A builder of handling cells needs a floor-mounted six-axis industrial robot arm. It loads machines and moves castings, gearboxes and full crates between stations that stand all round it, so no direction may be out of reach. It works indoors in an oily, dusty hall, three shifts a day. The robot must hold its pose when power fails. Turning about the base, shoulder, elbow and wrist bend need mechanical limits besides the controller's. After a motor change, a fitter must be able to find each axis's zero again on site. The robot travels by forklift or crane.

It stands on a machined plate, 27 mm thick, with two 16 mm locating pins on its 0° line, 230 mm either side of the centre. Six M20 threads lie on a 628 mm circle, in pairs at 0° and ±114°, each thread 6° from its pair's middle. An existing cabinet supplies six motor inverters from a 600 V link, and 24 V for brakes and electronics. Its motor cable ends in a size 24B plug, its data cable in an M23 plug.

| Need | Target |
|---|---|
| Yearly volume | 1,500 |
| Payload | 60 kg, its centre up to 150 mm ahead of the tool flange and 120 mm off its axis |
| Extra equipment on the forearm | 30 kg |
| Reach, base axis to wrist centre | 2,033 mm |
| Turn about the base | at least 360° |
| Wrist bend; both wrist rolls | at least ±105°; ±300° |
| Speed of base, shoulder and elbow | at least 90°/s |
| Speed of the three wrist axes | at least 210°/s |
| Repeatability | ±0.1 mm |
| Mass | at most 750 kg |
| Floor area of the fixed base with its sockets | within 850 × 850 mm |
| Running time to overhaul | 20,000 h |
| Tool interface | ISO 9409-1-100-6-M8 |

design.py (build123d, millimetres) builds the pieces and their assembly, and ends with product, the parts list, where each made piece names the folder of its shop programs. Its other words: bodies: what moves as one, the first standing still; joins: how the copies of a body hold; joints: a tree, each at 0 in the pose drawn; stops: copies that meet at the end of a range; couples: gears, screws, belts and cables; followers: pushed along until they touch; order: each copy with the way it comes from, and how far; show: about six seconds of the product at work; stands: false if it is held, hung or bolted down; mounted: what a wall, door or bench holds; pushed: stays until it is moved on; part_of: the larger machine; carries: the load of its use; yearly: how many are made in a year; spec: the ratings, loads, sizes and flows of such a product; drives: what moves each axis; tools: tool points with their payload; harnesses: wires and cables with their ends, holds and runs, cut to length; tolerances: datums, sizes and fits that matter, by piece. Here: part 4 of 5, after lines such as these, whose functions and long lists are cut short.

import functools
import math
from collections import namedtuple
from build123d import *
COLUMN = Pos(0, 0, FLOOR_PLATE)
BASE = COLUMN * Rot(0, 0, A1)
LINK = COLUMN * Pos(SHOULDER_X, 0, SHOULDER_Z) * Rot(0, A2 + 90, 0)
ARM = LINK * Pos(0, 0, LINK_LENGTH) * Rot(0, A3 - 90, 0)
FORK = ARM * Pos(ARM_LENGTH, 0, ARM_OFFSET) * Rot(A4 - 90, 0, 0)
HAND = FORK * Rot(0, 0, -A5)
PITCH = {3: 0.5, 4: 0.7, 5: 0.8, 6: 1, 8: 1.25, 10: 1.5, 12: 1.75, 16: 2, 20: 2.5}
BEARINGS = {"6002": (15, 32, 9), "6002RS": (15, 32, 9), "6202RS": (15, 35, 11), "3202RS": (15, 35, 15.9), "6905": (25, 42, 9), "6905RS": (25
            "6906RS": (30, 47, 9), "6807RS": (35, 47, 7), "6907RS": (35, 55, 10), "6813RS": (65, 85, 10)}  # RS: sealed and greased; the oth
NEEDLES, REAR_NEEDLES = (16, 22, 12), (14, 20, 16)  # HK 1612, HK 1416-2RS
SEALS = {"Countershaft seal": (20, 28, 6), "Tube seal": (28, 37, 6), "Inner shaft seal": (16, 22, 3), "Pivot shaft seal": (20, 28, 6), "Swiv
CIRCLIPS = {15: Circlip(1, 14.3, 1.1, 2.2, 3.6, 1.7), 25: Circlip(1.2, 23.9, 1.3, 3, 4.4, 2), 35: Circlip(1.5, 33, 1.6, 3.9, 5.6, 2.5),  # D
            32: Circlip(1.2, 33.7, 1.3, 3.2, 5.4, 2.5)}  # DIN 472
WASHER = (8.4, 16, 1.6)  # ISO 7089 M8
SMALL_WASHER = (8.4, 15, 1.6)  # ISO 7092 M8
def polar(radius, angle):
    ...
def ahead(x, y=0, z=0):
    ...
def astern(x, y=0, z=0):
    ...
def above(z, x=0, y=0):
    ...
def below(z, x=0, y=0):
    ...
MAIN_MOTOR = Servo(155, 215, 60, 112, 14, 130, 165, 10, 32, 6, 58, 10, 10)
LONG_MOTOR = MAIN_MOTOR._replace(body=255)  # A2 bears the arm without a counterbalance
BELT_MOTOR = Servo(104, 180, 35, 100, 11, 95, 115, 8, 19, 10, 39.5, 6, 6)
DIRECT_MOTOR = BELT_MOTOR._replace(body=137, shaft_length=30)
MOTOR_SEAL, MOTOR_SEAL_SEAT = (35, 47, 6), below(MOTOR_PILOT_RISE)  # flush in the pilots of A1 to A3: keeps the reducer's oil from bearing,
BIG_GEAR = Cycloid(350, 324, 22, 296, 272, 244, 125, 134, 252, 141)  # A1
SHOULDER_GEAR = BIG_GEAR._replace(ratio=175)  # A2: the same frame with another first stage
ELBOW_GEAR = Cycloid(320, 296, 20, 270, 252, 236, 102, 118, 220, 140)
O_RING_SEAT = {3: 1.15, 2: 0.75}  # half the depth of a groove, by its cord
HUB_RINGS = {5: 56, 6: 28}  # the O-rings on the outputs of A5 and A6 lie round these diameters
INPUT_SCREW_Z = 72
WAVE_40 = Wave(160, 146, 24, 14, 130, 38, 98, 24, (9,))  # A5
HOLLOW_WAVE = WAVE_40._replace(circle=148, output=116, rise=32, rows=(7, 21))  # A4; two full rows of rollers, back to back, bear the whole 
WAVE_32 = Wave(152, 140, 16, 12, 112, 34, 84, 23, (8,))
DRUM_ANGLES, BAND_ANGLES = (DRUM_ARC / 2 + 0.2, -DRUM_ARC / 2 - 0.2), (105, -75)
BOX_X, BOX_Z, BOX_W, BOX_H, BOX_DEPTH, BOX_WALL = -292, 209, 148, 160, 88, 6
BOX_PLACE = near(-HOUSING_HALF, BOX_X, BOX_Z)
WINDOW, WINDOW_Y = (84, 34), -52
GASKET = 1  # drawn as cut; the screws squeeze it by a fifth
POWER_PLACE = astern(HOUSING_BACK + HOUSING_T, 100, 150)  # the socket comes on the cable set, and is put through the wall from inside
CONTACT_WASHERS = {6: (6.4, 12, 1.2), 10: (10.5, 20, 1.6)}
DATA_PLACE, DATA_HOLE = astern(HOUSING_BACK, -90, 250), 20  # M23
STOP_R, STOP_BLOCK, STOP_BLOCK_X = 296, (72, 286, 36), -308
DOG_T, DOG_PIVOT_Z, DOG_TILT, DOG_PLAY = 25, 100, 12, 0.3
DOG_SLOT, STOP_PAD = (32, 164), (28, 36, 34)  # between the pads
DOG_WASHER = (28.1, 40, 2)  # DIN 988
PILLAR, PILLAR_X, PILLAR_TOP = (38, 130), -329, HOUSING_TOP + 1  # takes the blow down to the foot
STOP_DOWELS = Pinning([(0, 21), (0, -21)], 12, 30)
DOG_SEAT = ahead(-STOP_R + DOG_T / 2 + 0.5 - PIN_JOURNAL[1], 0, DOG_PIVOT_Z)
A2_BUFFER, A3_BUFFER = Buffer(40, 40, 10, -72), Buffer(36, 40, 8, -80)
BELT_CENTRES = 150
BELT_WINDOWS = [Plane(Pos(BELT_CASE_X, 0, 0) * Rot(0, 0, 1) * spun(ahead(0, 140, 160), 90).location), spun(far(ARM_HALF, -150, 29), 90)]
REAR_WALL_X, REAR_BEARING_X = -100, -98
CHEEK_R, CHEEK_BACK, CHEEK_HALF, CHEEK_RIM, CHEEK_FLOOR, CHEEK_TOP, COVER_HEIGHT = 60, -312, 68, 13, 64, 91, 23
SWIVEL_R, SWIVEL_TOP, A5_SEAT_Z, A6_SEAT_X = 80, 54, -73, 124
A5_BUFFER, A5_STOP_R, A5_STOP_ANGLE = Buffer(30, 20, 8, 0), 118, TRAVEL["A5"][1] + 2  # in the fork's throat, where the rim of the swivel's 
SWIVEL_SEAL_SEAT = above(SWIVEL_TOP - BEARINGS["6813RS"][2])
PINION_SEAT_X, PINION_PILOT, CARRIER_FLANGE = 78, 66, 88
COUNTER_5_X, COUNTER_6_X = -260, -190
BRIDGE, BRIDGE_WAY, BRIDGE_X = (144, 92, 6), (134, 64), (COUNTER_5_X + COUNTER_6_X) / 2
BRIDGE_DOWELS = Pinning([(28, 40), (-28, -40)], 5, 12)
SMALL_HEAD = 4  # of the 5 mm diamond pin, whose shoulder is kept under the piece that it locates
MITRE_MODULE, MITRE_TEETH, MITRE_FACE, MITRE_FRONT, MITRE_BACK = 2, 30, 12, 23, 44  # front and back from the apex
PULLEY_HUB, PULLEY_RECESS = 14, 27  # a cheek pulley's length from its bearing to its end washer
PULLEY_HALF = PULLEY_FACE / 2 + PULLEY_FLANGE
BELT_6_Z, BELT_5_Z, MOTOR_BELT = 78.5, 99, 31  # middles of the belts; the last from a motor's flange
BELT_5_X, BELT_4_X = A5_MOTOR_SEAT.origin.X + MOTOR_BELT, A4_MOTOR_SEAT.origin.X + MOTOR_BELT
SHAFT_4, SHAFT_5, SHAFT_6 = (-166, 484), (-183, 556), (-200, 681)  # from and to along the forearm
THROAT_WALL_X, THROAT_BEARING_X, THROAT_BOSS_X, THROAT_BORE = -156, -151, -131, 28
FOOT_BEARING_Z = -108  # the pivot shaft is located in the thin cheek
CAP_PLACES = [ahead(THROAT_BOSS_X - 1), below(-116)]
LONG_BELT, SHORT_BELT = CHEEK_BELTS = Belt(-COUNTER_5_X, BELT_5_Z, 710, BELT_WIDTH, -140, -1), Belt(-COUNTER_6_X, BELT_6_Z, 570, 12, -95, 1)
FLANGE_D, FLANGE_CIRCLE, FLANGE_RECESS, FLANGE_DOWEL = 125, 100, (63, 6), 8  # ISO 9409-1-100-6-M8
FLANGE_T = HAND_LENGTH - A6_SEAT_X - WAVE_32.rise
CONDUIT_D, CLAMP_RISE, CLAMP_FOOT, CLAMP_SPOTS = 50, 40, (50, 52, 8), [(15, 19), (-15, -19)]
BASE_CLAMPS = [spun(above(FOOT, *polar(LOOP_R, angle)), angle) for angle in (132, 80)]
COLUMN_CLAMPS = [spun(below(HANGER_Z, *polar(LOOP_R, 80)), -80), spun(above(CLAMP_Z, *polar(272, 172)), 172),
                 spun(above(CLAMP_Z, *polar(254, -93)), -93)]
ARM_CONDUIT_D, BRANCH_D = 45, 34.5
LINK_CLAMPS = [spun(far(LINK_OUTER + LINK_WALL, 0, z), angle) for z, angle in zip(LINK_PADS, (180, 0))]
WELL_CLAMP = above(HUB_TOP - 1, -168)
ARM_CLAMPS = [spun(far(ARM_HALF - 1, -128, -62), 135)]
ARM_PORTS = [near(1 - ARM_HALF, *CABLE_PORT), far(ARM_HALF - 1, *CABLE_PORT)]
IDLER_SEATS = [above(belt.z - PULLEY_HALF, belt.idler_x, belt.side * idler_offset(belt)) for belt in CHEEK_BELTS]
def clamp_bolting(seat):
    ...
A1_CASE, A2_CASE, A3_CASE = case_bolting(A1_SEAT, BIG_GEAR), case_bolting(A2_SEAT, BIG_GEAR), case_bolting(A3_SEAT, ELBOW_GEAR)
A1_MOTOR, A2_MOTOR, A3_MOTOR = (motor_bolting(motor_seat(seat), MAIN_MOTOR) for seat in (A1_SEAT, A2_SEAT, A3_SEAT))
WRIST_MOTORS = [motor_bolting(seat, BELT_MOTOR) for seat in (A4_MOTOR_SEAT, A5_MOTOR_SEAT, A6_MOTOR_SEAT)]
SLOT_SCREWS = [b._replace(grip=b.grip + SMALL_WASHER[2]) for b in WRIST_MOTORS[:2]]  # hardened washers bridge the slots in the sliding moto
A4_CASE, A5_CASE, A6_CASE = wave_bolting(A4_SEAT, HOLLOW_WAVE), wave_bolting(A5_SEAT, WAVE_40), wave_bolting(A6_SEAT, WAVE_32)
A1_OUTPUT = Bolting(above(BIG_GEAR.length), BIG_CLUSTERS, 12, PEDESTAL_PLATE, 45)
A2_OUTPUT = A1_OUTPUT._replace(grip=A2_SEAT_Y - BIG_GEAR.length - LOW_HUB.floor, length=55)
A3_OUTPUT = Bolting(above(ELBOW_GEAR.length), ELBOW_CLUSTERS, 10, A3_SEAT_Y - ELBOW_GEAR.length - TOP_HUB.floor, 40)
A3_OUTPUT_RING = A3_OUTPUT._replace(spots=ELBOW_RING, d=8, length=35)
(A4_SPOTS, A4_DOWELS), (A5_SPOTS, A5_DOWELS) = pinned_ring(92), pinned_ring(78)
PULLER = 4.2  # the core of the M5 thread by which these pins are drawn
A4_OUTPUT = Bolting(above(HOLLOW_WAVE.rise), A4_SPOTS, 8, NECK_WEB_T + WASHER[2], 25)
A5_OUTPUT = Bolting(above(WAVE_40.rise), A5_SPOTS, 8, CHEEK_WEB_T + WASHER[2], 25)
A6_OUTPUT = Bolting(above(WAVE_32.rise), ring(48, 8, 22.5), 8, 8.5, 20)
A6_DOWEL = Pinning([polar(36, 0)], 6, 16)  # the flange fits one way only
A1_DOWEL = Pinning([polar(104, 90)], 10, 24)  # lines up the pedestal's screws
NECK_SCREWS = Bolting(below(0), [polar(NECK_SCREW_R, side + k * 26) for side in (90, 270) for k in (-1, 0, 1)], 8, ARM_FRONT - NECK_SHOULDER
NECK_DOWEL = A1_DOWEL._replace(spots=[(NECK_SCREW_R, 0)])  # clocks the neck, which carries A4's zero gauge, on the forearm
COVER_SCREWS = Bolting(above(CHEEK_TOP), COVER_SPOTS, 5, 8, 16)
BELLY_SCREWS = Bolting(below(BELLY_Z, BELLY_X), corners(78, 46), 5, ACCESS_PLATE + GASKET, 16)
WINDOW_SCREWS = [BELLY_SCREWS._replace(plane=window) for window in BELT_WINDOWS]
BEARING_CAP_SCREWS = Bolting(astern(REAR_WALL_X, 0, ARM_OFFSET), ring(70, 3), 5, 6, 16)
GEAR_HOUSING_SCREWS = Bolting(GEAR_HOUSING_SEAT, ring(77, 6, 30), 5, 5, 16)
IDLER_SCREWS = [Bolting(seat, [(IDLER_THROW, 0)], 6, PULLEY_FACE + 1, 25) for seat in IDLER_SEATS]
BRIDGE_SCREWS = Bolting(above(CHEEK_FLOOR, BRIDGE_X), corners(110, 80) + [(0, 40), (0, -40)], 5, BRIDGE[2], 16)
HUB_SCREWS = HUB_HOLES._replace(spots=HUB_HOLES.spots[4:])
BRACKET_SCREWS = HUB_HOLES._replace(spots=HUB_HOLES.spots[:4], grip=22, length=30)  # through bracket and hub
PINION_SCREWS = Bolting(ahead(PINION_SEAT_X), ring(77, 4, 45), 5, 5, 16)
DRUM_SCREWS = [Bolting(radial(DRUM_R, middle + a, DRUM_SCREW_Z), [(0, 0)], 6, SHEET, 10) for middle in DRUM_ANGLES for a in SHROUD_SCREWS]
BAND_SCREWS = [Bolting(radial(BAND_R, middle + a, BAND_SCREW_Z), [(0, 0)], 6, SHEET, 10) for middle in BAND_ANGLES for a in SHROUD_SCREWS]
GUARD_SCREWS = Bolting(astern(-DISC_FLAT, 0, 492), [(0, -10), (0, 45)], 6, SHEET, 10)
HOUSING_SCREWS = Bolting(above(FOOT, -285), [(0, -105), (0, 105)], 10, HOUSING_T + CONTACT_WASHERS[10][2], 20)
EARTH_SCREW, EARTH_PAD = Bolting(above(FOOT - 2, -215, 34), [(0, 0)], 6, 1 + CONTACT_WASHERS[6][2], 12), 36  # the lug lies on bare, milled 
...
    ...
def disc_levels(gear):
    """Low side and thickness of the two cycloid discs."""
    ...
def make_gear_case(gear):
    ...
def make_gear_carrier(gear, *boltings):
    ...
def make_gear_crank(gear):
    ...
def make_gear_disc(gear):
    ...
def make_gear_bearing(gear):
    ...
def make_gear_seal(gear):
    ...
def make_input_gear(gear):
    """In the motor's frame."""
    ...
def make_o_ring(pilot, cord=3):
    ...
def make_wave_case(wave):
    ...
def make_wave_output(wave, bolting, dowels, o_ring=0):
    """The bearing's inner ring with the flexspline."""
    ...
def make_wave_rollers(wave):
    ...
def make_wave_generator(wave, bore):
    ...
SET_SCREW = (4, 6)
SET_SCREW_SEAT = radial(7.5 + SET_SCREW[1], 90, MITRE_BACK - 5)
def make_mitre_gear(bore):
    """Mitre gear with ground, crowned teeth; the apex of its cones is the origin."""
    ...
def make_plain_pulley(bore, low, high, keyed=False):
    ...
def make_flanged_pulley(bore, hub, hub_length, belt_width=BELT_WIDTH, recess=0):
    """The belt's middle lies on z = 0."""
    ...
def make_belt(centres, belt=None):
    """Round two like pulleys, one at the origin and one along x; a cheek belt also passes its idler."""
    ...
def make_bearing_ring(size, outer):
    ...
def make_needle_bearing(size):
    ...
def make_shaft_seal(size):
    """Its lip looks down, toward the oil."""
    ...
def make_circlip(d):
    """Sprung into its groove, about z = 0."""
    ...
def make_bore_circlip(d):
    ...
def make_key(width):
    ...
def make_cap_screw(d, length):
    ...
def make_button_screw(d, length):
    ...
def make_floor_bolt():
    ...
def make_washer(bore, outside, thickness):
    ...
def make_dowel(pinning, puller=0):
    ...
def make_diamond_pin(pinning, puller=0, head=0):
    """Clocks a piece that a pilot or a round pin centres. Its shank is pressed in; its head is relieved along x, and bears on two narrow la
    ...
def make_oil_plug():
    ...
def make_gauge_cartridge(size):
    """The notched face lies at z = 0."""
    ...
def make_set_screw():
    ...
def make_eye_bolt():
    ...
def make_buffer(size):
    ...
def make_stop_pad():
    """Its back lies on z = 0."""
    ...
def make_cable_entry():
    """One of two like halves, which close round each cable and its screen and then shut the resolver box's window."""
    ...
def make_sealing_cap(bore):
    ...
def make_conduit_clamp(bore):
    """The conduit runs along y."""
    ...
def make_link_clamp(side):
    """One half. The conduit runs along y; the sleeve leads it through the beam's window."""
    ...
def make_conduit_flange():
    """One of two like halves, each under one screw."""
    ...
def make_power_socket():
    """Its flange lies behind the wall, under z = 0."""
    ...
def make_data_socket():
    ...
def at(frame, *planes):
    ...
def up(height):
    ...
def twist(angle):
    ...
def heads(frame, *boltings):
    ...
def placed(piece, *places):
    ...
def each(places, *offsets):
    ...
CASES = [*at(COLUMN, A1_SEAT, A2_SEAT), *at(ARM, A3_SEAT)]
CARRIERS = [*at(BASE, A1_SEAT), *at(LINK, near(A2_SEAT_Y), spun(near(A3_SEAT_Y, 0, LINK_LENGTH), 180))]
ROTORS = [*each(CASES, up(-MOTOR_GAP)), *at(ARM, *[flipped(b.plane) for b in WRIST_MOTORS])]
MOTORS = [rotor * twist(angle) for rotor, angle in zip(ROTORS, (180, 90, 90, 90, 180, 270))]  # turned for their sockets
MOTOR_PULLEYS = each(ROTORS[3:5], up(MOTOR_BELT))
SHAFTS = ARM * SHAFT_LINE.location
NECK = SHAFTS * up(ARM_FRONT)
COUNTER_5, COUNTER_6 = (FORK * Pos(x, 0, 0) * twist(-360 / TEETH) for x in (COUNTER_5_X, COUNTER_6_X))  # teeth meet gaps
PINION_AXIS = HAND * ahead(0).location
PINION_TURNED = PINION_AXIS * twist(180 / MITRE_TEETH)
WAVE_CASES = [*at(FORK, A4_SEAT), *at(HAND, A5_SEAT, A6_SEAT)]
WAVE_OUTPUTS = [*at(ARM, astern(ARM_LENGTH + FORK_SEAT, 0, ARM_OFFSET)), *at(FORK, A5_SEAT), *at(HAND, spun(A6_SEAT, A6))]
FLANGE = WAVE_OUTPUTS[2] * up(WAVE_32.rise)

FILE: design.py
BOX = BASE * BOX_PLACE.location
BOARD = BOX * BOARD_SCREWS.plane.location
STOP = BASE * Pos(STOP_BLOCK_X, 0, PILLAR_TOP)
DOG = BASE * Pos(-STOP_R - DOG_T / 2, 0, DOG_PIVOT_Z) * Plane.YZ.location * twist(-DOG_TILT)
GEAR_AXIS = FORK * astern(COUNTER_5_X).location
IDLERS = at(FORK, *IDLER_SEATS)
CLAMPED_ENDS = [frame * end.location * up(END_NIP) for frame, shaft in ((COUNTER_5, COUNTERSHAFT_5), (COUNTER_6, COUNTERSHAFT_6), (FORK, PIVOT_SHAFT)) for end in shaft_ends(shaft)]
SHAFT_ENDS = [*each(MOTOR_PULLEYS, up(PULLEY_HALF)), *CLAMPED_ENDS, *at(PINION_TURNED, shaft_ends(PINION_SHAFT)[0])]
LARGE_ENDS = 7  # the others take the small washer
NOSE = SHAFTS * up(SHAFT_5[1])
ACCESSES = [*at(FORK, BELLY_SCREWS.plane), *at(ARM, *BELT_WINDOWS)]
CLAMPS = [*at(BASE, *BASE_CLAMPS), *at(COLUMN, *COLUMN_CLAMPS), *at(ARM, *ARM_CLAMPS)]
PORTS, HALVES = at(ARM, *ARM_PORTS), (twist(0), twist(180))
PLUGS = [frame * port.plane.location for frame, ports in ((COLUMN, COLUMN_PLUGS), (ARM, ARM_PLUGS), (FORK, FORK_PLUGS), (HAND, SWIVEL_PLUGS), (CASES[0], [DRAIN]))
         for port in ports]
BUFFERS, ELBOW_BUFFERS = heads(COLUMN, *A2_STOPS), [*heads(ARM, A3_STOP), *heads(LINK, LINK_STOP)]
WRIST_BUFFERS = heads(FORK, *A5_STOPS)
EYES = heads(COLUMN, *EYE_BOLTS)
GAUGES = [*at(BASE * HOLDER_PLACE.location, A1_GAUGE.plane), *at(LINK, *[g.plane for g in LINK_GAUGES]), *at(FORK, A5_GAUGE.plane), *at(NECK, A4_GAUGE.plane)]
MITRES = [SHAFTS * below(MITRE_6_X).location, COUNTER_5, COUNTER_6, PINION_TURNED]
TUBE_MITRES = [SHAFTS * below(MITRE_5_X).location, FORK]
SET_SCREWS = each(MITRES, SET_SCREW_SEAT.location)
BEARING_PLACES = {
    "6907RS": [SHAFTS * up(REAR_BEARING_X)],
    "6807RS": each([SHAFTS], up(IDLE_BEARING_X), up(IDLE_BEARING_X + 7)),
    "6905": each([GEAR_AXIS, FORK], up(MITRE_BACK)),
    "6905RS": [GEAR_AXIS * up(CARRIER_BACK - 9)],
    "6002": [*at(FORK, ahead(THROAT_BEARING_X)), *each([COUNTER_5, COUNTER_6], up(MITRE_BACK)), *each([PINION_AXIS], up(MITRE_BACK), up(PINION_SEAT_X - 4)),
             FORK * up(FOOT_BEARING_Z)],
    "6002RS": [COUNTER_6 * up(SHORT_BEARING_Z), FORK * up(PIVOT_BEARING_Z)],
    "6202RS": [COUNTER_5 * up(LONG_BEARING_Z)],
    "3202RS": each(IDLERS, up(1)),
    "6906RS": [FORK * up(SHORT_BEARING_Z)],
    "6813RS": at(FORK, SWIVEL_SEAL_SEAT)}
# The fork's gear room holds 0.7 l of oil, the swivel with its two reducers 0.3 l; the bridge and the gear housing are set in flange sealant
SEAL_PLACES = {
    "Countershaft seal": each([COUNTER_5, COUNTER_6], up(SEAL_Z)),
    "Tube seal": each([GEAR_AXIS, FORK], up(SEAL_Z)),
    "Inner shaft seal": at(NOSE, below(-NEEDLES[2] - 1)),
    "Pivot shaft seal": [FORK * up(PIVOT_SEAL_Z)],
    "Swivel seal": at(FORK, SWIVEL_SEAL_SEAT.offset(-SEALS["Swivel seal"][2] - 0.5))}
CIRCLIP_PLACES = {size: [frame * up(middle) for frame, clips in ((SHAFTS, [*OUTER_SHAFT.circlips, *MIDDLE_SHAFT.circlips, *INNER_SHAFT.circlips]),
                                                                 (PINION_TURNED, PINION_SHAFT.circlips), (FORK * ahead(0).location, [THROAT_CIRCLIP]), (FORK, [SLEEVE_CIRCLIP, FOOT_CIRCLIP]))
                         for d, middle in clips if d == size] for size in CIRCLIPS}
SMALL_DOWELS = [(FORK * BRIDGE_SCREWS.plane.location, BRIDGE_DOWELS), (BASE * HOLDER_PLACE.location, HOLDER_DOWELS)]
CASE_RINGS = each(WAVE_CASES[1:], up(O_RING_SEAT[2]))
OUTPUT_FACES = [frame * b.plane.location for frame, b in zip(WAVE_OUTPUTS, (A4_OUTPUT, A5_OUTPUT, A6_OUTPUT))]
OUTPUT_RINGS = each(OUTPUT_FACES[1:], up(-O_RING_SEAT[2]))
OUTPUT_WASHERS = each(heads(WAVE_OUTPUTS[0], A4_OUTPUT) + heads(WAVE_OUTPUTS[1], A5_OUTPUT), up(-WASHER[2]))
MOTOR_WASHERS = each(heads(ARM, *SLOT_SCREWS), up(-SMALL_WASHER[2]))


def pins(place, pinning):
    return [place * Pos(*spot, -pinning.length / 2) for spot in pinning.spots]


def diamond_pins(place, pinning, head=above):
    """Each with its relief toward the pilot's centre or the round pin."""
    return [place * Pos(x, y) * twist(math.degrees(math.atan2(y, x))) * head(0).location * up(-pinning.length / 2) for x, y in pinning.spots]


def cheek_belt(belt):
    return FORK * (above if belt.side > 0 else below)(belt.z, -belt.centres).location * make_belt(belt.centres, belt)


def seals(name):
    return placed(make_shaft_seal(SEALS[name]), *SEAL_PLACES[name])


def keys(*shafts):
    return [frame * key_plane(*key).location for frame, shaft in shafts for key in shaft.keys]


def cranks(gear):
    return [Pos(*polar(gear.cranks / 2, angle)) for angle in CRANK_ANGLES]


def discs(gear):
    return [Pos(way * THROW, 0, z) for way, z in zip((1, -1), disc_levels(gear)[0])]


def main_bearings(gear):
    return [up(0), up(race_top(gear) - RACE)]


def rings(size, outer):
    return placed(make_bearing_ring(size, outer), *BEARING_PLACES[size])


ORANGE, BLACK, GREY, OXIDE = "#ff7416 paint", "#1a1a1a paint", "#55565a paint", "blackened steel"
Screws = namedtuple("Screws", "body frame boltings finish standard", defaults=[OXIDE, "ISO4762"])  # class 10.9; all but those of earth and board go in with threadlocker
SCREWS = {
    "A1 output screw": Screws("base", CARRIERS[0], [A1_OUTPUT]),
    "Drum screw": Screws("base", BASE, DRUM_SCREWS, OXIDE, "ISO7380"),
    "Housing screw": Screws("base", BASE, [HOUSING_SCREWS]),
    "Earth screw": Screws("base", BASE, [EARTH_SCREW], "zinc steel"),
    "Box screw": Screws("base", BASE, [BOX_SCREWS]),
    "Lid screw": Screws("base", BOX, [LID_SCREWS], OXIDE, "ISO7380"),
    "Board screw": Screws("base", BOX, [BOARD_SCREWS], "zinc steel"),
    "Power socket screw": Screws("base", BASE, [POWER_SCREWS]),
    "Data socket screw": Screws("base", BASE, [DATA_SCREWS]),
    "Stop screw": Screws("base", BASE, [STOP_SCREWS]),
    "Hood screw": Screws("base", STOP, [HOOD_SCREWS]),
    "Holder screw": Screws("base", STOP, [HOLDER_SCREWS]),
    "Pad screw": Screws("base", STOP, PAD_SCREWS),
    "Base clamp screw": Screws("base", BASE, [*map(clamp_bolting, BASE_CLAMPS)]),
    "A1 case screw": Screws("column", COLUMN, [A1_CASE]),
    "A2 case screw": Screws("column", COLUMN, [A2_CASE], ORANGE),
    "A1 motor screw": Screws("column", COLUMN, [A1_MOTOR]),
    "A2 motor screw": Screws("column", COLUMN, [A2_MOTOR]),
    "Band screw": Screws("column", COLUMN, BAND_SCREWS, OXIDE, "ISO7380"),
    "Guard screw": Screws("column", COLUMN, [GUARD_SCREWS], OXIDE, "ISO7380"),
    "Column clamp screw": Screws("column", COLUMN, [*map(clamp_bolting, (*COLUMN_CLAMPS, WELL_CLAMP))]),
    "A2 output screw": Screws("link", CARRIERS[1], [A2_OUTPUT], ORANGE),
    "A3 output screw": Screws("link", CARRIERS[2], [A3_OUTPUT], ORANGE),
    "A3 ring screw": Screws("link", CARRIERS[2], [A3_OUTPUT_RING], ORANGE),
    "Link clamp screw": Screws("link", LINK, LINK_CLAMP_SCREWS),
    "A3 case screw": Screws("forearm", ARM, [A3_CASE], ORANGE),
    "A3 motor screw": Screws("forearm", ARM, [A3_MOTOR]),
    "Wrist motor screw": Screws("forearm", ARM, [*SLOT_SCREWS, WRIST_MOTORS[2]]),
    "Neck screw": Screws("forearm", NECK, [NECK_SCREWS], ORANGE),
    "A4 output screw": Screws("forearm", WAVE_OUTPUTS[0], [A4_OUTPUT]),
    "Port screw": Screws("forearm", ARM, PORT_SCREWS),
    "Window screw": Screws("forearm", ARM, WINDOW_SCREWS, ORANGE, "ISO7380"),
    "Bearing cap screw": Screws("forearm", ARM, [BEARING_CAP_SCREWS]),
    "Arm clamp screw": Screws("forearm", ARM, [*map(clamp_bolting, ARM_CLAMPS)]),
    "A4 case screw": Screws("fork", FORK, [A4_CASE]),
    "A5 output screw": Screws("fork", WAVE_OUTPUTS[1], [A5_OUTPUT], ORANGE),
    "Cover screw": Screws("fork", FORK, [COVER_SCREWS], ORANGE),
    "Belly screw": Screws("fork", FORK, [BELLY_SCREWS], ORANGE, "ISO7380"),
    "Bridge screw": Screws("fork", FORK, [BRIDGE_SCREWS]),
    "Hub screw": Screws("fork", FORK, [HUB_SCREWS], OXIDE, "ISO7380"),
    "Bracket screw": Screws("fork", FORK, [BRACKET_SCREWS]),
    "Gear housing screw": Screws("fork", FORK, [GEAR_HOUSING_SCREWS], OXIDE, "ISO7380"),
    "Idler screw": Screws("fork", FORK, IDLER_SCREWS, OXIDE, "ISO7380"),
    "A5 case screw": Screws("hand", HAND, [A5_CASE], ORANGE),
    "A6 case screw": Screws("hand", HAND, [A6_CASE], ORANGE),
    "Pinion screw": Screws("hand", HAND, [PINION_SCREWS]),
    "Flange screw": Screws("flange", WAVE_OUTPUTS[2], [A6_OUTPUT])}

def screws(name):
    _, frame, boltings, _, standard = SCREWS[name]
    make = make_cap_screw if standard == "ISO4762" else make_button_screw
    return placed(make(boltings[0].d, boltings[0].length), *heads(frame, *boltings))


if __name__ == "__main__":
    assembly = Compound(children=[
        BASE * make_base_frame(),  # Base frame-1
        *placed(make_drum_shell(), *each([BASE], *map(twist, DRUM_ANGLES))),  # Drum shell
        *placed(make_drum_liner(), *each([BASE], *map(twist, DRUM_ANGLES))),  # Drum liner
        BASE * make_junction_housing(),  # Junction housing-1
        BOX * make_resolver_box(),  # Resolver box-1
        *placed(make_cable_entry(), *each([BOX * Pos(0, WINDOW_Y)], *HALVES)),  # Cable entry
        BOX * up(BOX_DEPTH) * make_box_gasket(),  # Box gasket-1
        BOX * up(BOX_DEPTH + GASKET) * make_box_lid(),  # Box lid-1
        BOARD * make_resolver_board(),  # Resolver board-1
        BASE * POWER_PLACE.location * make_power_socket(),  # Power socket-1
        BASE * DATA_PLACE.location * make_data_socket(),  # Data socket-1
        STOP * make_stop_block(),  # Stop block-1
        *placed(make_stop_pad(), *at(STOP, *[b.plane for b in PAD_SCREWS])),  # Stop pad
        *placed(make_dowel(STOP_DOWELS), *pins(BASE * STOP_SCREWS.plane.location, STOP_DOWELS)),  # Stop dowel
        *placed(make_diamond_pin(A1_DOWEL), *diamond_pins(BASE * PEDESTAL_FACE.location, A1_DOWEL)),  # Pedestal dowel
        *placed(make_washer(*CONTACT_WASHERS[6]), *each(heads(BASE, EARTH_SCREW), up(-CONTACT_WASHERS[6][2]))),  # Earth washer
        *placed(make_washer(*CONTACT_WASHERS[10]), *each(heads(BASE, HOUSING_SCREWS), up(-CONTACT_WASHERS[10][2]))),  # Bonding washer
        BASE * make_stop_hood(),  # Stop hood-1
        DOG * make_stop_dog(),  # Stop dog-1
        *placed(make_floor_bolt(), *heads(BASE, FLOOR)),  # Floor bolt
        *placed(make_washer(*FLOOR_WASHER), *each(heads(BASE, FLOOR), up(-FLOOR_WASHER[2]))),  # Floor washer
        COLUMN * make_rotating_column(),  # Rotating column-1
        *placed(make_drum_band(), *each([COLUMN], *map(twist, BAND_ANGLES))),  # Drum band
        COLUMN * make_cable_guard(),  # Cable guard-1
        BASE * DOG_SEAT.location * make_stop_pin(),  # Stop pin-1
        BASE * DOG_SEAT.location * make_washer(*DOG_WASHER),  # Dog washer-1
        COLUMN * PLUG_SEAT.location * make_notch_plug(),  # Notch plug-1
        *placed(make_eye_bolt(), *EYES),  # Eye bolt
        LINK * make_link_arm(),  # Link arm-1
        ARM * make_forearm_housing(),  # Forearm housing-1
        NECK * make_wrist_neck(),  # Wrist neck-1
        *placed(make_diamond_pin(NECK_DOWEL), *diamond_pins(NECK, NECK_DOWEL)),  # Neck dowel
        FORK * make_wrist_fork(),  # Wrist fork-1
        FORK * up(CHEEK_TOP) * make_cheek_gasket(),  # Cheek gasket-1
        FORK * up(CHEEK_TOP + GASKET) * make_cheek_cover(),  # Cheek cover-1
        *placed(make_access_gasket(), *ACCESSES),  # Access gasket
        *placed(make_access_cover(), *each(ACCESSES, up(GASKET))),  # Access cover
        HAND * make_swivel_housing(),  # Swivel housing-1
        FLANGE * make_tool_flange(),  # Tool flange-1
        *placed(make_buffer(A2_BUFFER), *BUFFERS),  # Buffer
        *placed(make_buffer(A3_BUFFER), *ELBOW_BUFFERS),  # Elbow buffer
        *placed(make_buffer(A5_BUFFER), *WRIST_BUFFERS),  # Wrist buffer
        *placed(make_washer(*SEALING_RING), *PLUGS),  # Sealing ring
        *placed(make_oil_plug(), *each(PLUGS, up(SEALING_RING[2]))),  # Oil plug
        BASE * HOLDER_PLACE.location * make_gauge_holder(),  # Gauge holder-1
        *placed(make_gauge_cartridge(LONG_CARTRIDGE), *GAUGES[:4]),  # Gauge cartridge
        GAUGES[4] * make_gauge_cartridge(SHORT_CARTRIDGE),  # Short cartridge-1
        *placed(make_conduit_clamp(CONDUIT_D), *CLAMPS[:5]),  # Conduit clamp
        CLAMPS[5] * make_conduit_clamp(ARM_CONDUIT_D),  # Arm clamp-1
        *placed(make_link_clamp(Keep.TOP), *at(LINK, *LINK_CLAMPS)),  # Link clamp
        *placed(make_link_clamp(Keep.BOTTOM), *at(LINK, *LINK_CLAMPS)),  # Link clamp mate
        COLUMN * WELL_CLAMP.location * make_conduit_clamp(BRANCH_D),  # Branch clamp-1
        *placed(make_conduit_flange(), *each(PORTS, *HALVES)),  # Conduit flange
        FORK * CAP_PLACES[0].location * make_sealing_cap(THROAT_BORE),  # Throat cap-1
        FORK * CAP_PLACES[1].location * make_sealing_cap(32),  # Sealing cap-1
        FLANGE * up(FLANGE_T - FLANGE_RECESS[1] - 0.5) * make_sealing_cap(25),  # Flange cap-1

        *placed(make_motor_housing(MAIN_MOTOR), *MOTORS[:3:2]),  # Main motor housing
        *placed(make_motor_stator(MAIN_MOTOR), *MOTORS[:3:2]),  # Main motor stator
        *placed(make_motor_rotor(MAIN_MOTOR), *ROTORS[:3:2]),  # Main motor rotor
        *placed(make_motor_brake(MAIN_MOTOR), *MOTORS[:3:2]),  # Main motor brake
        *placed(make_motor_resolver(MAIN_MOTOR), *MOTORS[:3:2]),  # Main motor resolver
        *placed(make_motor_bearing(MAIN_MOTOR), *each(MOTORS[:3:2], *motor_bearing_places(MAIN_MOTOR))),  # Main motor bearing
        *placed(make_shaft_seal(MOTOR_SEAL), *each(MOTORS[:3:2], MOTOR_SEAL_SEAT.location)),  # Main motor seal
        MOTORS[1] * make_motor_housing(LONG_MOTOR),  # A2 motor housing-1
        MOTORS[1] * make_motor_stator(LONG_MOTOR),  # A2 motor stator-1
        ROTORS[1] * make_motor_rotor(LONG_MOTOR),  # A2 motor rotor-1
        MOTORS[1] * make_motor_brake(LONG_MOTOR),  # A2 motor brake-1
        MOTORS[1] * make_motor_resolver(LONG_MOTOR),  # A2 motor resolver-1
        *placed(make_motor_bearing(LONG_MOTOR), *each(MOTORS[1:2], *motor_bearing_places(LONG_MOTOR))),  # A2 motor bearing
        MOTORS[1] * MOTOR_SEAL_SEAT.location * make_shaft_seal(MOTOR_SEAL),  # A2 motor seal-1
        *placed(make_motor_housing(BELT_MOTOR), *MOTORS[3:5]),  # Wrist motor housing
        *placed(make_motor_stator(BELT_MOTOR), *MOTORS[3:5]),  # Wrist motor stator
        *placed(make_motor_rotor(BELT_MOTOR), *ROTORS[3:5]),  # Wrist motor rotor
        *placed(make_motor_brake(BELT_MOTOR), *MOTORS[3:5]),  # Wrist motor brake
        *placed(make_motor_resolver(BELT_MOTOR), *MOTORS[3:5]),  # Wrist motor resolver
        *placed(make_motor_bearing(BELT_MOTOR), *each(MOTORS[3:5], *motor_bearing_places(BELT_MOTOR))),  # Wrist motor bearing
        *placed(make_washer(*SMALL_WASHER), *MOTOR_WASHERS),  # Motor washer
        MOTORS[5] * make_motor_housing(DIRECT_MOTOR),  # A6 motor housing-1
        MOTORS[5] * make_motor_stator(DIRECT_MOTOR),  # A6 motor stator-1
        ROTORS[5] * make_motor_rotor(DIRECT_MOTOR),  # A6 motor rotor-1
        MOTORS[5] * make_motor_brake(DIRECT_MOTOR),  # A6 motor brake-1
        MOTORS[5] * make_motor_resolver(DIRECT_MOTOR),  # A6 motor resolver-1
        *placed(make_motor_bearing(DIRECT_MOTOR), *each(MOTORS[5:], *motor_bearing_places(DIRECT_MOTOR))),  # A6 motor bearing

        CASES[0] * make_gear_case(BIG_GEAR),  # Main reducer case-1
        CARRIERS[0] * make_gear_carrier(BIG_GEAR, A2_OUTPUT),  # Main reducer carrier-1
        *placed(make_gear_crank(BIG_GEAR), *each([CARRIERS[0]], *cranks(BIG_GEAR))),  # Main reducer crank
        *placed(make_gear_disc(BIG_GEAR), *each([CARRIERS[0]], *discs(BIG_GEAR))),  # Main reducer disc
        *placed(make_gear_bearing(BIG_GEAR), *each([CASES[0]], *main_bearings(BIG_GEAR))),  # Main reducer bearing
        CASES[0] * make_gear_seal(BIG_GEAR),  # Main reducer seal-1
        ROTORS[0] * make_input_gear(BIG_GEAR),  # Main reducer input-1
        CASES[0] * up(O_RING_SEAT[3]) * make_o_ring(BIG_GEAR.pilot),  # Main reducer O-ring-1
        CASES[1] * make_gear_case(SHOULDER_GEAR),  # Shoulder reducer case-1
        CARRIERS[1] * make_gear_carrier(SHOULDER_GEAR, A2_OUTPUT),  # Shoulder reducer carrier-1
        *placed(make_gear_crank(SHOULDER_GEAR), *each([CARRIERS[1]], *cranks(SHOULDER_GEAR))),  # Shoulder reducer crank
        *placed(make_gear_disc(SHOULDER_GEAR), *each([CARRIERS[1]], *discs(SHOULDER_GEAR))),  # Shoulder reducer disc
        *placed(make_gear_bearing(SHOULDER_GEAR), *each([CASES[1]], *main_bearings(SHOULDER_GEAR))),  # Shoulder reducer bearing
        CASES[1] * make_gear_seal(SHOULDER_GEAR),  # Shoulder reducer seal-1
        ROTORS[1] * make_input_gear(SHOULDER_GEAR),  # Shoulder reducer input-1
        CASES[1] * up(O_RING_SEAT[3]) * make_o_ring(SHOULDER_GEAR.pilot),  # Shoulder reducer O-ring-1
        CASES[2] * make_gear_case(ELBOW_GEAR),  # Elbow reducer case-1
        CARRIERS[2] * make_gear_carrier(ELBOW_GEAR, A3_OUTPUT, A3_OUTPUT_RING),  # Elbow reducer carrier-1
        *placed(make_gear_crank(ELBOW_GEAR), *each(CARRIERS[2:], *cranks(ELBOW_GEAR))),  # Elbow reducer crank
        *placed(make_gear_disc(ELBOW_GEAR), *each(CARRIERS[2:], *discs(ELBOW_GEAR))),  # Elbow reducer disc
        *placed(make_gear_bearing(ELBOW_GEAR), *each(CASES[2:], *main_bearings(ELBOW_GEAR))),  # Elbow reducer bearing
        CASES[2] * make_gear_seal(ELBOW_GEAR),  # Elbow reducer seal-1
        ROTORS[2] * make_input_gear(ELBOW_GEAR),  # Elbow reducer input-1
        CASES[2] * up(O_RING_SEAT[3]) * make_o_ring(ELBOW_GEAR.pilot),  # Elbow reducer O-ring-1
        *placed(make_diamond_pin(A1_DOWEL), *diamond_pins(CASES[1], CASE_DOWELS[SHOULDER_GEAR]), *diamond_pins(CASES[2], CASE_DOWELS[ELBOW_GEAR])),  # Case dowel
        *placed(make_cap_screw(10, 30), *each(ROTORS[:3], up(INPUT_SCREW_Z))),  # Input screw
        *placed(make_o_ring(MAIN_MOTOR.pilot), *each(MOTORS[:3], up(-O_RING_SEAT[3]))),  # Motor O-ring

        WAVE_CASES[0] * make_wave_case(HOLLOW_WAVE),  # A4 reducer case-1
        *placed(make_wave_rollers(HOLLOW_WAVE), *each([WAVE_CASES[0]], *map(up, HOLLOW_WAVE.rows))),  # A4 reducer rollers
        WAVE_OUTPUTS[0] * make_wave_output(HOLLOW_WAVE, A4_OUTPUT, A4_DOWELS),  # A4 reducer flexspline-1
        WAVE_OUTPUTS[0] * make_wave_generator(HOLLOW_WAVE, 35),  # A4 reducer generator-1
        WAVE_CASES[1] * make_wave_case(WAVE_40),  # A5 reducer case-1
        *placed(make_wave_rollers(WAVE_40), *each([WAVE_CASES[1]], *map(up, WAVE_40.rows))),  # A5 reducer rollers
        WAVE_OUTPUTS[1] * make_wave_output(WAVE_40, A5_OUTPUT, A5_DOWELS, HUB_RINGS[5]),  # A5 reducer flexspline-1
        WAVE_OUTPUTS[1] * make_wave_generator(WAVE_40, 15),  # A5 reducer generator-1
        WAVE_CASES[2] * make_wave_case(WAVE_32),  # A6 reducer case-1
        *placed(make_wave_rollers(WAVE_32), *each([WAVE_CASES[2]], *map(up, WAVE_32.rows))),  # A6 reducer rollers
        WAVE_OUTPUTS[2] * make_wave_output(WAVE_32, A6_OUTPUT, A6_DOWEL, HUB_RINGS[6]),  # A6 reducer flexspline-1
        PINION_TURNED * up(A6_SEAT_X) * make_wave_generator(WAVE_32, 15),  # A6 reducer generator-1
        CASE_RINGS[0] * make_o_ring(WAVE_40.body, 2),  # A5 case O-ring-1
        CASE_RINGS[1] * make_o_ring(WAVE_32.body, 2),  # A6 case O-ring-1
        OUTPUT_RINGS[0] * make_o_ring(HUB_RINGS[5], 2),  # A5 output O-ring-1
        OUTPUT_RINGS[1] * make_o_ring(HUB_RINGS[6], 2),  # A6 output O-ring-1
        pins(OUTPUT_FACES[1], A5_DOWELS)[0] * make_dowel(A5_DOWELS, PULLER),  # Output dowel-1
        *placed(make_diamond_pin(A4_DOWELS, PULLER), *diamond_pins(OUTPUT_FACES[0], A4_DOWELS, below), diamond_pins(OUTPUT_FACES[1], A5_DOWELS, below)[1]),  # Output diamond pin
        *placed(make_diamond_pin(A6_DOWEL), *diamond_pins(OUTPUT_FACES[2], A6_DOWEL, below)),  # Flange dowel
        *placed(make_washer(*WASHER), *OUTPUT_WASHERS),  # Output washer

        SHAFTS * make_outer_shaft(),  # Outer shaft-1
        SHAFTS * make_middle_shaft(),  # Middle shaft-1
        NOSE * make_needle_bearing(NEEDLES),  # Needle bearing-1
        SHAFTS * up(REAR_NEEDLES_X) * make_needle_bearing(REAR_NEEDLES),  # Rear needle bearing-1
        GEAR_AXIS * make_seal_sleeve(),  # Seal sleeve-1
        SHAFTS * make_inner_shaft(),  # Inner shaft-1
        SHAFTS * below(REAR_BEARING_X).location * make_bearing_cap(),  # Bearing cap-1
        *placed(make_spacer("Shaft spacer"), *each([SHAFTS], up(OUTER_PULLEY[2]), up(MIDDLE_PULLEY[2]))),  # Shaft spacer
        SHAFTS * make_plain_pulley(*OUTER_PULLEY, keyed=True),  # Outer pulley-1
        SHAFTS * make_plain_pulley(*MIDDLE_PULLEY),  # Middle pulley-1
        SHAFTS * up(SHAFT_5[0]) * make_drive_hub(),  # Drive hub-1
        ROTORS[5] * up(DIRECT_MOTOR.shoulder) * make_coupling(),  # Coupling-1
        *placed(make_flanged_pulley(BELT_MOTOR.shaft, 36, MOTOR_BELT - PULLEY_HALF - BELT_MOTOR.shoulder), *MOTOR_PULLEYS),  # Motor pulley
        *placed(make_belt(BELT_CENTRES), SHAFTS * up(BELT_4_X) * twist(-90), SHAFTS * up(BELT_5_X) * twist(180)),  # Motor belt
        GEAR_AXIS * make_gear_housing(),  # Gear housing-1
        FORK * Pos(BRIDGE_X, 0, 0) * make_bearing_bridge(),  # Bearing bridge-1
        *placed(make_dowel(BRIDGE_DOWELS), *[pins(*pair)[0] for pair in SMALL_DOWELS]),  # Dowel
        *placed(make_diamond_pin(BRIDGE_DOWELS, head=SMALL_HEAD), *[diamond_pins(*pair)[1] for pair in SMALL_DOWELS], *diamond_pins(WAVE_CASES[1], WAVE_DOWEL)),  # Diamond pin
        COUNTER_5 * make_long_countershaft(),  # Long countershaft-1
        COUNTER_6 * make_short_countershaft(),  # Short countershaft-1
        FORK * up(FOOT_SHOULDER) * make_spacer("Pivot spacer"),  # Pivot spacer-1
        *placed(make_flanged_pulley(15, 20, 1, LONG_BELT.width, PULLEY_RECESS), *each([COUNTER_5, FORK], up(BELT_5_Z))),  # Cheek pulley
        COUNTER_6 * up(BELT_6_Z) * make_flanged_pulley(15, 20, 1, SHORT_BELT.width, PULLEY_RECESS),  # Narrow pulley-1
        FORK * make_plain_pulley(SLEEVE_SEAT, *SLEEVE_TEETH),  # Sleeve pulley-1
        cheek_belt(LONG_BELT),  # Long cheek belt-1
        cheek_belt(SHORT_BELT),  # Short cheek belt-1
        *placed(make_idler_eccentric(), *IDLERS),  # Idler eccentric
        FORK * make_pivot_hub(),  # Pivot hub-1
        FORK * make_pivot_bracket(),  # Pivot bracket-1
        FORK * make_pivot_sleeve(),  # Pivot sleeve-1
        FORK * make_pivot_shaft(),  # Pivot shaft-1
        PINION_AXIS * make_pinion_housing(),  # Pinion housing-1
        PINION_TURNED * make_pinion_shaft(),  # Pinion shaft-1
        *placed(make_circlip(15), *CIRCLIP_PLACES[15]),  # Shaft circlip
        *placed(make_circlip(25), *CIRCLIP_PLACES[25]),  # Tube circlip
        *placed(make_circlip(35), *CIRCLIP_PLACES[35]),  # Pulley circlip
        *placed(make_bore_circlip(32), *CIRCLIP_PLACES[32]),  # Throat circlip
        *placed(make_mitre_gear(25), *TUBE_MITRES),  # Tube mitre gear
        *placed(make_mitre_gear(15), *MITRES),  # Mitre gear
        *placed(make_set_screw(), *SET_SCREWS),  # Set screw
        *placed(make_key(4), *keys((SHAFTS, OUTER_SHAFT), (SHAFTS, MIDDLE_SHAFT)), *at(FORK, key_plane(25, MITRE_KEY))),  # Low key
        *placed(make_key(5), *keys((SHAFTS, INNER_SHAFT), (COUNTER_5, COUNTERSHAFT_5), (COUNTER_6, COUNTERSHAFT_6), (FORK, PIVOT_SHAFT), (PINION_TURNED, PINION_SHAFT))),  # Key
        *placed(make_washer(*END_WASHER), *SHAFT_ENDS[:LARGE_ENDS]),  # End washer
        *placed(make_washer(*PINION_WASHER), *SHAFT_ENDS[LARGE_ENDS:]),  # Pinion washer
        *placed(make_button_screw(6, 12), *each(SHAFT_ENDS, up(END_WASHER[2]))),  # End screw
        *seals("Countershaft seal"),  # Countershaft seal
        *seals("Tube seal"),  # Tube seal
        *seals("Inner shaft seal"),  # Inner shaft seal
        *seals("Pivot shaft seal"),  # Pivot shaft seal
        *seals("Swivel seal"),  # Swivel seal
        *rings("6907RS", False),  # Bearing 6907RS inner
        *rings("6907RS", True),  # Bearing 6907RS outer
        *rings("6807RS", False),  # Bearing 6807RS inner
        *rings("6807RS", True),  # Bearing 6807RS outer
        *rings("6905", False),  # Bearing 6905 inner
        *rings("6905", True),  # Bearing 6905 outer
        *rings("6905RS", False),  # Bearing 6905RS inner
        *rings("6905RS", True),  # Bearing 6905RS outer
        *rings("6002", False),  # Bearing 6002 inner
        *rings("6002", True),  # Bearing 6002 outer
        *rings("6002RS", False),  # Bearing 6002RS inner
        *rings("6002RS", True),  # Bearing 6002RS outer
        *rings("3202RS", False),  # Bearing 3202RS inner
        *rings("3202RS", True),  # Bearing 3202RS outer
        *rings("6202RS", False),  # Bearing 6202RS inner
        *rings("6202RS", True),  # Bearing 6202RS outer
        *rings("6906RS", False),  # Bearing 6906RS inner
        *rings("6906RS", True),  # Bearing 6906RS outer
        *rings("6813RS", False),  # Bearing 6813RS inner
        *rings("6813RS", True),  # Bearing 6813RS outer

        *screws("A1 output screw"),  # A1 output screw
        *screws("Drum screw"),  # Drum screw
        *screws("Housing screw"),  # Housing screw
        *screws("Earth screw"),  # Earth screw
        *screws("Box screw"),  # Box screw
        *screws("Lid screw"),  # Lid screw
        *screws("Board screw"),  # Board screw
        *screws("Power socket screw"),  # Power socket screw
        *screws("Data socket screw"),  # Data socket screw
        *screws("Stop screw"),  # Stop screw
        *screws("Hood screw"),  # Hood screw
        *screws("Holder screw"),  # Holder screw
        *screws("Pad screw"),  # Pad screw
        *screws("Base clamp screw"),  # Base clamp screw
        *screws("A1 case screw"),  # A1 case screw
        *screws("A2 case screw"),  # A2 case screw
        *screws("A1 motor screw"),  # A1 motor screw
        *screws("A2 motor screw"),  # A2 motor screw
        *screws("Band screw"),  # Band screw
        *screws("Guard screw"),  # Guard screw
        *screws("Column clamp screw"),  # Column clamp screw
        *screws("A2 output screw"),  # A2 output screw
        *screws("A3 output screw"),  # A3 output screw
        *screws("A3 ring screw"),  # A3 ring screw
        *screws("Link clamp screw"),  # Link clamp screw
        *screws("A3 case screw"),  # A3 case screw
        *screws("A3 motor screw"),  # A3 motor screw
        *screws("Wrist motor screw"),  # Wrist motor screw
        *screws("Neck screw"),  # Neck screw
        *screws("A4 output screw"),  # A4 output screw
        *screws("Port screw"),  # Port screw
        *screws("Window screw"),  # Window screw
        *screws("Bearing cap screw"),  # Bearing cap screw
        *screws("Arm clamp screw"),  # Arm clamp screw
        *screws("A4 case screw"),  # A4 case screw
        *screws("A5 output screw"),  # A5 output screw
        *screws("Cover screw"),  # Cover screw
        *screws("Belly screw"),  # Belly screw
        *screws("Bridge screw"),  # Bridge screw
        *screws("Hub screw"),  # Hub screw
        *screws("Bracket screw"),  # Bracket screw
        *screws("Gear housing screw"),  # Gear housing screw
        *screws("Idler screw"),  # Idler screw
        *screws("A5 case screw"),  # A5 case screw
        *screws("A6 case screw"),  # A6 case screw
        *screws("Pinion screw"),  # Pinion screw
        *screws("Flange screw"),  # Flange screw
    ])


# ---- Parts list -------------------------------------------------------------------------------
def copies(name, *numbers):
    return [f"{name}-{n}" for n in numbers or [1]]


def many(name, count):
    return copies(name, *range(1, count + 1))


def one(*names):
    return [f"{name}-1" for name in names]


def point(place, *offset):
    return [round(v, 3) for v in (place * Pos(*offset) if offset else place).position]


def way(place, *direction):
    return [round(v, 6) for v in (place * Pos(*(direction or (0, 0, 1)))).position - place.position]


def made(name, material, finish, **more):
    return {name: {"folder": name.lower().replace(" ", "_"), "material": material, "finish": finish, **more}}


def bought(title, material, finish, grams, **more):
    return {"bought": title, "material": material, "finish": finish, "grams": grams, **more}

def nuts(*boltings):
    return [{"male": False, "d": b.d, "pitch": PITCH[b.d], "from": point(b.plane.location, *spot), "to": point(b.plane.location, *spot, -thread_depth(b))}
            for b in boltings for spot in b.spots]


def stud(d, length, pitch=None, start=0):
    return [{"male": True, "d": d, "pitch": pitch or PITCH[d], "from": [0, 0, -start], "to": [0, 0, -length]}]


def set_screw_thread():
    tip = SET_SCREW_SEAT.offset(-SET_SCREW[1]).location
    return [{"male": False, "d": SET_SCREW[0], "pitch": PITCH[SET_SCREW[0]], "from": point(tip, 0, 0, 12.5), "to": point(tip)}]


def motor_pieces(name, title, motor, housing, stator, rotor, brake, resolver, bearing, seal=0):
    return {f"{name} housing": bought(title, "aluminium", BLACK, housing), f"{name} stator": bought(title, "steel", "copper", stator),
            f"{name} rotor": bought(title, "steel", "steel", rotor, threads=nuts(rotor_bolting(motor))),
            f"{name} brake": bought(title, "steel", "zinc steel", brake), f"{name} resolver": bought(title, "steel", "steel", resolver),
            f"{name} bearing": bought(title, "steel", "steel", bearing), **({f"{name} seal": bought(title, "rubber FKM", "black rubber", seal)} if seal else {})}


def cycloid_pieces(name, torque, gear, threads, case, carrier, crank, cycloid, bearing):
    extra = "a reamed locating hole and a zero notch ground true to it" if gear in CASE_NOTCH else "an M10 x 1 drain port"
    title = f"two-stage cycloidal reducer {torque} Nm, {gear.ratio}:1, with main bearings and input gear; case {gear.rim} with {extra}"
    drain = {} if gear in CASE_NOTCH else {"threads": [{"male": False, "d": 10, "pitch": 1, "from": point(DRAIN.plane.location), "to": point(DRAIN.plane.location, 0, 0, -DRAIN.length)}]}
    return {f"{name} case": bought(title, "steel", ORANGE, case, **drain), f"{name} carrier": bought(title, "steel", "steel", carrier, threads=threads),
            f"{name} crank": bought(title, "steel", "steel", crank), f"{name} disc": bought(title, "steel", "steel", cycloid),
            f"{name} bearing": bought(title, "steel", "steel", bearing), f"{name} seal": bought(title, "rubber FKM", "black rubber", 40),
            f"{name} input": bought(title, "steel", "steel", 870), f"{name} O-ring": {"bought": f"ORING {gear.pilot + 3}x3", "material": "rubber NBR"}}


def wave_pieces(name, title, output, case, flexspline, rollers, generator):
    return {f"{name} case": bought(title, "steel", ORANGE, case), f"{name} flexspline": bought(title, "steel", "steel", flexspline, threads=nuts(output)),
            f"{name} rollers": bought(title, "steel", "steel", rollers), f"{name} generator": bought(title, "steel", "steel", generator)}


IRON, CAST_ALLOY, ALLOY, SHEET_STEEL, STEEL = "ductile iron", "aluminium A356", "aluminium 6061-T6", "steel DC01", "steel C45"
TOUGH_STEEL, RACE_STEEL = "alloy steel 42CrMo4", "bearing steel 100Cr6"
BEARING_GRAMS = {"6002RS": 30, "6202RS": 45, "3202RS": 66, "6906RS": 48, "6905": 42, "6905RS": 42, "6807RS": 29, "6907RS": 75, "6813RS": 130}
CIRCLIP_NAMES = {15: "Shaft circlip", 25: "Tube circlip", 35: "Pulley circlip", 32: "Throat circlip"}
SERVO = "AC servo motor 400 V, {} with 24 V brake, 4 V resolver and temperature sensor, flange {}"
OIL_FLANGE = f"{MAIN_MOTOR.side}, oil-tight with an FKM lip seal"
PIECES = {
    **made("Base frame", IRON, ORANGE), **made("Rotating column", IRON, ORANGE), **made("Link arm", IRON, ORANGE),
    **made("Forearm housing", CAST_ALLOY, ORANGE), **made("Wrist neck", CAST_ALLOY, ORANGE), **made("Wrist fork", CAST_ALLOY, ORANGE),
    **made("Swivel housing", CAST_ALLOY, ORANGE), **made("Cheek cover", CAST_ALLOY, ORANGE), **made("Resolver box", CAST_ALLOY, BLACK),
    **made("Drum shell", SHEET_STEEL, BLACK), **made("Drum band", SHEET_STEEL, BLACK), **made("Junction housing", SHEET_STEEL, BLACK),
    **made("Cable guard", SHEET_STEEL, GREY), **made("Stop hood", SHEET_STEEL, BLACK), **made("Box lid", "aluminium 5052-H32", BLACK),
    **made("Access cover", "aluminium 5052-H32", ORANGE), **made("Access gasket", "rubber NBR", "black rubber"), **made("Box gasket", "rubber NBR", "black rubber"),
    **made("Cheek gasket", "rubber NBR", "black rubber"), **made("Resolver board", "FR4", "green"), **made("Drum liner", "ABS", "black plastic"),
    **made("Stop block", STEEL, OXIDE), **made("Stop dog", "structural steel S355", OXIDE), **made("Stop pin", STEEL, OXIDE),
    **made("Outer shaft", STEEL, "steel"), **made("Middle shaft", STEEL, "steel"), **made("Inner shaft", RACE_STEEL, "steel"),
    **made("Long countershaft", STEEL, "steel"), **made("Short countershaft", STEEL, "steel"), **made("Pivot shaft", STEEL, "steel"),
    **made("Pinion shaft", STEEL, "steel"), **made("Drive hub", TOUGH_STEEL, "steel"), **made("Bearing cap", ALLOY, "aluminium"),
    **made("Idler eccentric", STEEL, "steel"), **made("Pivot sleeve", STEEL, "steel"), **made("Coupling", TOUGH_STEEL, "steel"),
    **made("Pivot spacer", STEEL, "steel"), **made("Shaft spacer", STEEL, "steel"), **made("Gear housing", ALLOY, "aluminium"), **made("Notch plug", STEEL, OXIDE),
    **made("Seal sleeve", RACE_STEEL, "steel"), **made("Pivot bracket", ALLOY, "aluminium"), **made("Pivot hub", STEEL, "steel"), **made("Pinion housing", ALLOY, "aluminium"),
    **made("Bearing bridge", ALLOY, "aluminium"), **made("Tool flange", STEEL, OXIDE), **made("Gauge holder", STEEL, OXIDE),
    **motor_pieces("Main motor", SERVO.format("22 Nm at standstill, 4 kW at 3000 rpm, 11 A", OIL_FLANGE), MAIN_MOTOR, 5600, 8200, 6700, 1400, 200, 300, 10),
    **motor_pieces("A2 motor", SERVO.format("30 Nm at standstill, 6 kW at 3000 rpm, 15 A", OIL_FLANGE), LONG_MOTOR, 6500, 10700, 8000, 1400, 200, 300, 10),
    **motor_pieces("Wrist motor", SERVO.format("4.5 Nm, 1.4 kW at 3600 rpm, 3 A", "104 with slotted holes"), BELT_MOTOR, 2200, 2900, 2000, 400, 200, 150),
    **motor_pieces("A6 motor", SERVO.format("3 Nm, 1.2 kW at 4500 rpm, 3 A", "104, shaft 19 x 30"), DIRECT_MOTOR, 1850, 1700, 1400, 400, 200, 150),
    **cycloid_pieces("Main reducer", 3900, BIG_GEAR, nuts(A2_OUTPUT), 15000, 17000, 2000, 5400, 1700),
    **cycloid_pieces("Shoulder reducer", 3900, SHOULDER_GEAR, nuts(A2_OUTPUT), 15000, 17000, 2000, 5400, 1700),
    **cycloid_pieces("Elbow reducer", 2400, ELBOW_GEAR, nuts(A3_OUTPUT, A3_OUTPUT_RING), 11000, 13000, 1400, 2800, 1500),
    **wave_pieces("A4 reducer", "sealed hollow-shaft strain wave reducer size 40, 80:1, with input bearings and a 116 mm double-row angular-contact roller bearing "
                  "for 1550 Nm of tilt, bore 35, keyway 4", A4_OUTPUT, 2480, 2230, 205, 900),
    **wave_pieces("A5 reducer", "strain wave reducer size 40, 80:1, for oil, with sealed crossed roller bearing, bore 15, keyway 5; case with a reamed locating hole and a zero notch "
                  "ground true to it", A5_OUTPUT, 2900, 1100, 170, 950),
    **wave_pieces("A6 reducer", "strain wave reducer size 32, 80:1, for oil, with sealed crossed roller bearing, bore 15, keyway 5", A6_OUTPUT, 2400, 1000, 150, 700),
    "Motor O-ring": {"bought": f"ORING {MAIN_MOTOR.pilot + 3}x3", "material": "rubber NBR"},
    **{f"A{axis} {joint} O-ring": {"bought": f"ORING {pilot + 2}x2", "material": "rubber NBR"}
       for axis, wave in ((5, WAVE_40), (6, WAVE_32)) for joint, pilot in (("case", wave.body), ("output", HUB_RINGS[axis]))},
    "Motor pulley": bought("timing pulley HTD 5M, 36 teeth, flanged, 15 mm belt, bore 19, keyway 6", "aluminium", "aluminium", 125),
    **{name: bought(f"timing pulley HTD 5M, 36 teeth, steel, flanged, {belt.width} mm belt, bore 15, keyway 5, counterbore {PULLEY_RECESS}", "steel", "steel", grams)
       for name, belt, grams in (("Cheek pulley", LONG_BELT, 285), ("Narrow pulley", SHORT_BELT, 245))},
    "Outer pulley": bought("timing pulley HTD 5M, 36 teeth, plain, 26 wide, bore 35 H7, keyway 4", "steel", "steel", 265),
    "Middle pulley": bought("timing pulley HTD 5M, 36 teeth, plain, 28 wide, bore 47 N7", "steel", "steel", 120),
    "Sleeve pulley": bought("timing pulley HTD 5M, 36 teeth, plain, 13 wide, bore 42 H7", "steel", "steel", 90),
    "Motor belt": bought("timing belt 480-5M-15", "rubber", "black rubber", 30, flexible=True),
    "Long cheek belt": bought(f"high-torque timing belt {LONG_BELT.length}-5M-{LONG_BELT.width}", "rubber", "black rubber", 44, flexible=True),
    "Short cheek belt": bought(f"high-torque timing belt {SHORT_BELT.length}-5M-{SHORT_BELT.width}", "rubber", "black rubber", 28, flexible=True),
    "Tube mitre gear": bought("mitre gear module 2, 30 teeth, hardened, ground and crowned, bore 25, keyway 4", "steel", OXIDE, 200),
    "Mitre gear": bought("mitre gear module 2, 30 teeth, hardened, ground and crowned, bore 15, keyway 5", "steel", OXIDE, 250, threads=set_screw_thread()),
    "Needle bearing": bought("needle roller sleeve DIN 618, {} x {} x {}".format(*NEEDLES), "steel", "steel", 12),
    "Rear needle bearing": bought("needle roller sleeve DIN 618, {} x {} x {}, sealed and greased".format(*REAR_NEEDLES), "steel", "steel", 13),
    **{name: bought("radial shaft seal {} x {} x {}, FKM".format(*size), "rubber FKM", "black rubber", grams) for (name, size), grams in zip(SEALS.items(), (4, 6, 1.3, 4, 28))},
    **{CIRCLIP_NAMES[d]: bought(f"retaining clip {d} x {clip.thickness} to DIN {471 if clip.groove < d else 472}", "spring steel", OXIDE, grams, flexible=True)
       for (d, clip), grams in zip(CIRCLIPS.items(), (0.7, 1.9, 4, 2.2))},
    "Low key": bought("feather key 4 x 4 x 12 with round ends", "steel", "steel", 2),
    "Key": bought("feather key 5 x 5 x 12 with round ends", "steel", "steel", 3),
    "End washer": bought("hardened shaft end washer M6, 25 x 2, 300 HV", "steel", "zinc steel", 7),
    "End screw": {"bought": "ISO7380 M6x12"}, "Input screw": {"bought": "ISO4762 M10x30"}, "Dowel": {"bought": "ISO2338 5x12"},
    "Pinion washer": bought("hardened shaft end washer M6, 18 x 2, 300 HV", "steel", "zinc steel", 3.5), "Output washer": {"bought": "ISO7089 M8", "finish": ORANGE},
    "Motor washer": bought("hardened small washer ISO 7092 M8, 15 x 1.6, 300 HV", "steel", OXIDE, 1.5),
    "Earth washer": bought("toothed contact washer M6, 12 x 1.2", "spring steel", "zinc steel", 0.8),
    "Bonding washer": bought("toothed contact washer M10, 20 x 1.6, cuts through paint", "spring steel", "zinc steel", 2.8),
    **{name: bought(f"hardened diamond locating pin {pin.d} x {pin.length}, straight, shank m6, head f7", "steel", "steel", grams)
       for name, pin, grams in (("Pedestal dowel", A1_DOWEL, 12), ("Case dowel", A1_DOWEL, 12), ("Neck dowel", NECK_DOWEL, 12), ("Flange dowel", A6_DOWEL, 2.9))},
    "Diamond pin": bought(f"hardened diamond locating pin {BRIDGE_DOWELS.d} x {BRIDGE_DOWELS.length}, stepped, shank m6, head {SMALL_HEAD} f7", "steel", "steel", 1.3),
    "Stop dowel": {"bought": f"ISO2338 {STOP_DOWELS.d}x{STOP_DOWELS.length}"},
    "Output dowel": bought(f"hardened pull dowel ISO 8735 {A4_DOWELS.d} x {A4_DOWELS.length}", "steel", "steel", 6),
    "Output diamond pin": bought(f"hardened diamond locating pin {A4_DOWELS.d} x {A4_DOWELS.length}, straight, tapped shank m6, head f7", "steel", "steel", 5.7),
    "Dog washer": bought("support washer DIN 988, 28 x 40 x 2", "steel", "steel", 10),
    "Floor bolt": {"bought": f"ISO4017 M{FLOOR.d}x{FLOOR.length}", "finish": OXIDE, "hosted": True}, "Floor washer": {"bought": "ISO7089 M20", "finish": OXIDE},
    "Oil plug": bought("screw plug DIN908 M10x1, steel, hexagon socket 5", "steel", "zinc steel", 7, threads=stud(10, 8, 1)),
    "Sealing ring": bought("flat sealing ring DIN 7603 10 x 14 x 1, copper, for M10", "copper", "copper", 0.6),
    "Set screw": {"bought": "ISO4026 M{}x{}".format(*SET_SCREW)},
    **{name: bought(f"gauge cartridge M{size.thread} with sprung pin and cap", "steel", "zinc steel", grams, threads=stud(size.thread, -size.tip - 1, start=-size.seat))
       for name, size, grams in (("Gauge cartridge", LONG_CARTRIDGE, 14), ("Short cartridge", SHORT_CARTRIDGE, 2))},
    "Eye bolt": bought("swivelling lifting point M10, grade 10, 400 kg in any direction", "steel", "zinc steel", 50, threads=stud(10, EYE_BOLTS[0].length)),
    **{name: bought(f"solid polyurethane stop buffer {size.d} x {size.length}, 90 Shore A, with M{size.stud} stud", "TPU", "black rubber", grams, threads=stud(size.stud, A3_STOP.length))
       for name, size, grams in (("Buffer", A2_BUFFER, 85), ("Elbow buffer", A3_BUFFER, 68), ("Wrist buffer", A5_BUFFER, 28))},
    "Stop pad": bought("solid polyurethane buffer block {} x {} x {}, 90 Shore A, with M8 insert".format(*STOP_PAD), "TPU", "black rubber", 52, threads=nuts(PAD_THREAD)),
    "Cable entry": bought("split EMC cable entry 84 x 34, IP65, with seven glands and screen contacts", "rubber EPDM", "black rubber", 28),
    "Throat cap": bought("sealing cap 28 x 5, NBR on steel", "rubber NBR", "black rubber", 5),
    "Flange cap": bought("sealing cap 25 x 5, NBR on steel", "rubber NBR", "black rubber", 4),
    "Sealing cap": bought("sealing cap 32 x 5, NBR on steel", "rubber NBR", "black rubber", 6),
    "Conduit clamp": bought("hinged conduit holder for 50 mm conduit", "PA6", "black plastic", 70),
    "Branch clamp": bought("hinged conduit holder for 34.5 mm conduit", "PA6", "black plastic", 50),
    "Arm clamp": bought("hinged conduit holder for 45 mm conduit", "PA6", "black plastic", 65),
    **{name: bought("two-part conduit holder with wear sleeve for 45 mm conduit, M6 inserts", "PA6", "black plastic", 85, threads=[thread])
       for name, thread in zip(("Link clamp", "Link clamp mate"), nuts(SLEEVE_THREADS))},
    "Conduit flange": bought("two-part conduit flange fitting for 45 mm conduit", "PA6", "black plastic", 23),
    "Power socket": bought("heavy-duty panel socket size 24B for rear mounting, 42 contacts, 690 V 16 A, IP65, with potted back shell", "aluminium", GREY, 520, threads=nuts(POWER_THREADS)),
    "Data socket": bought("M23 panel socket, 8 contacts, IP65, with potted back", "brass", "nickel", 55),
    **{f"Bearing {size} {part}": bought(f"{'double-row' if size[0] == '3' else 'deep groove'} ball bearing {size.replace('RS', '-2RS')}", "steel", "steel", BEARING_GRAMS[size] * share)
       if size in BEARING_GRAMS else {"bought": f"BEARING {size}"} for size in BEARINGS for part, share in (("inner", 0.3), ("outer", 0.7))},
    **{name: {"bought": f"{s.standard} M{s.boltings[0].d}x{s.boltings[0].length}", "finish": s.finish} for name, s in SCREWS.items()}}


# ---- What moves as one ------------------------------------------------------------------------
MOTOR_COPIES = [("Main motor", 1), ("A2 motor", 1), ("Main motor", 2), ("Wrist motor", 1), ("Wrist motor", 2), ("A6 motor", 1)]
GEAR_COPIES = [("Main reducer", 1), ("Shoulder reducer", 1), ("Elbow reducer", 1), ("A4 reducer", 1), ("A5 reducer", 1), ("A6 reducer", 1)]
PER_UNIT = {"bearing": 2, "disc": 2, "crank": 3, "A4 reducer rollers": len(HOLLOW_WAVE.rows)}
STILL, CASE, CARRIER, WAVE = ("housing", "stator", "brake", "resolver", "bearing"), ("case", "bearing", "seal"), ("carrier", "crank", "disc"), ("case", "rollers")
SEALED = (*STILL, "seal")
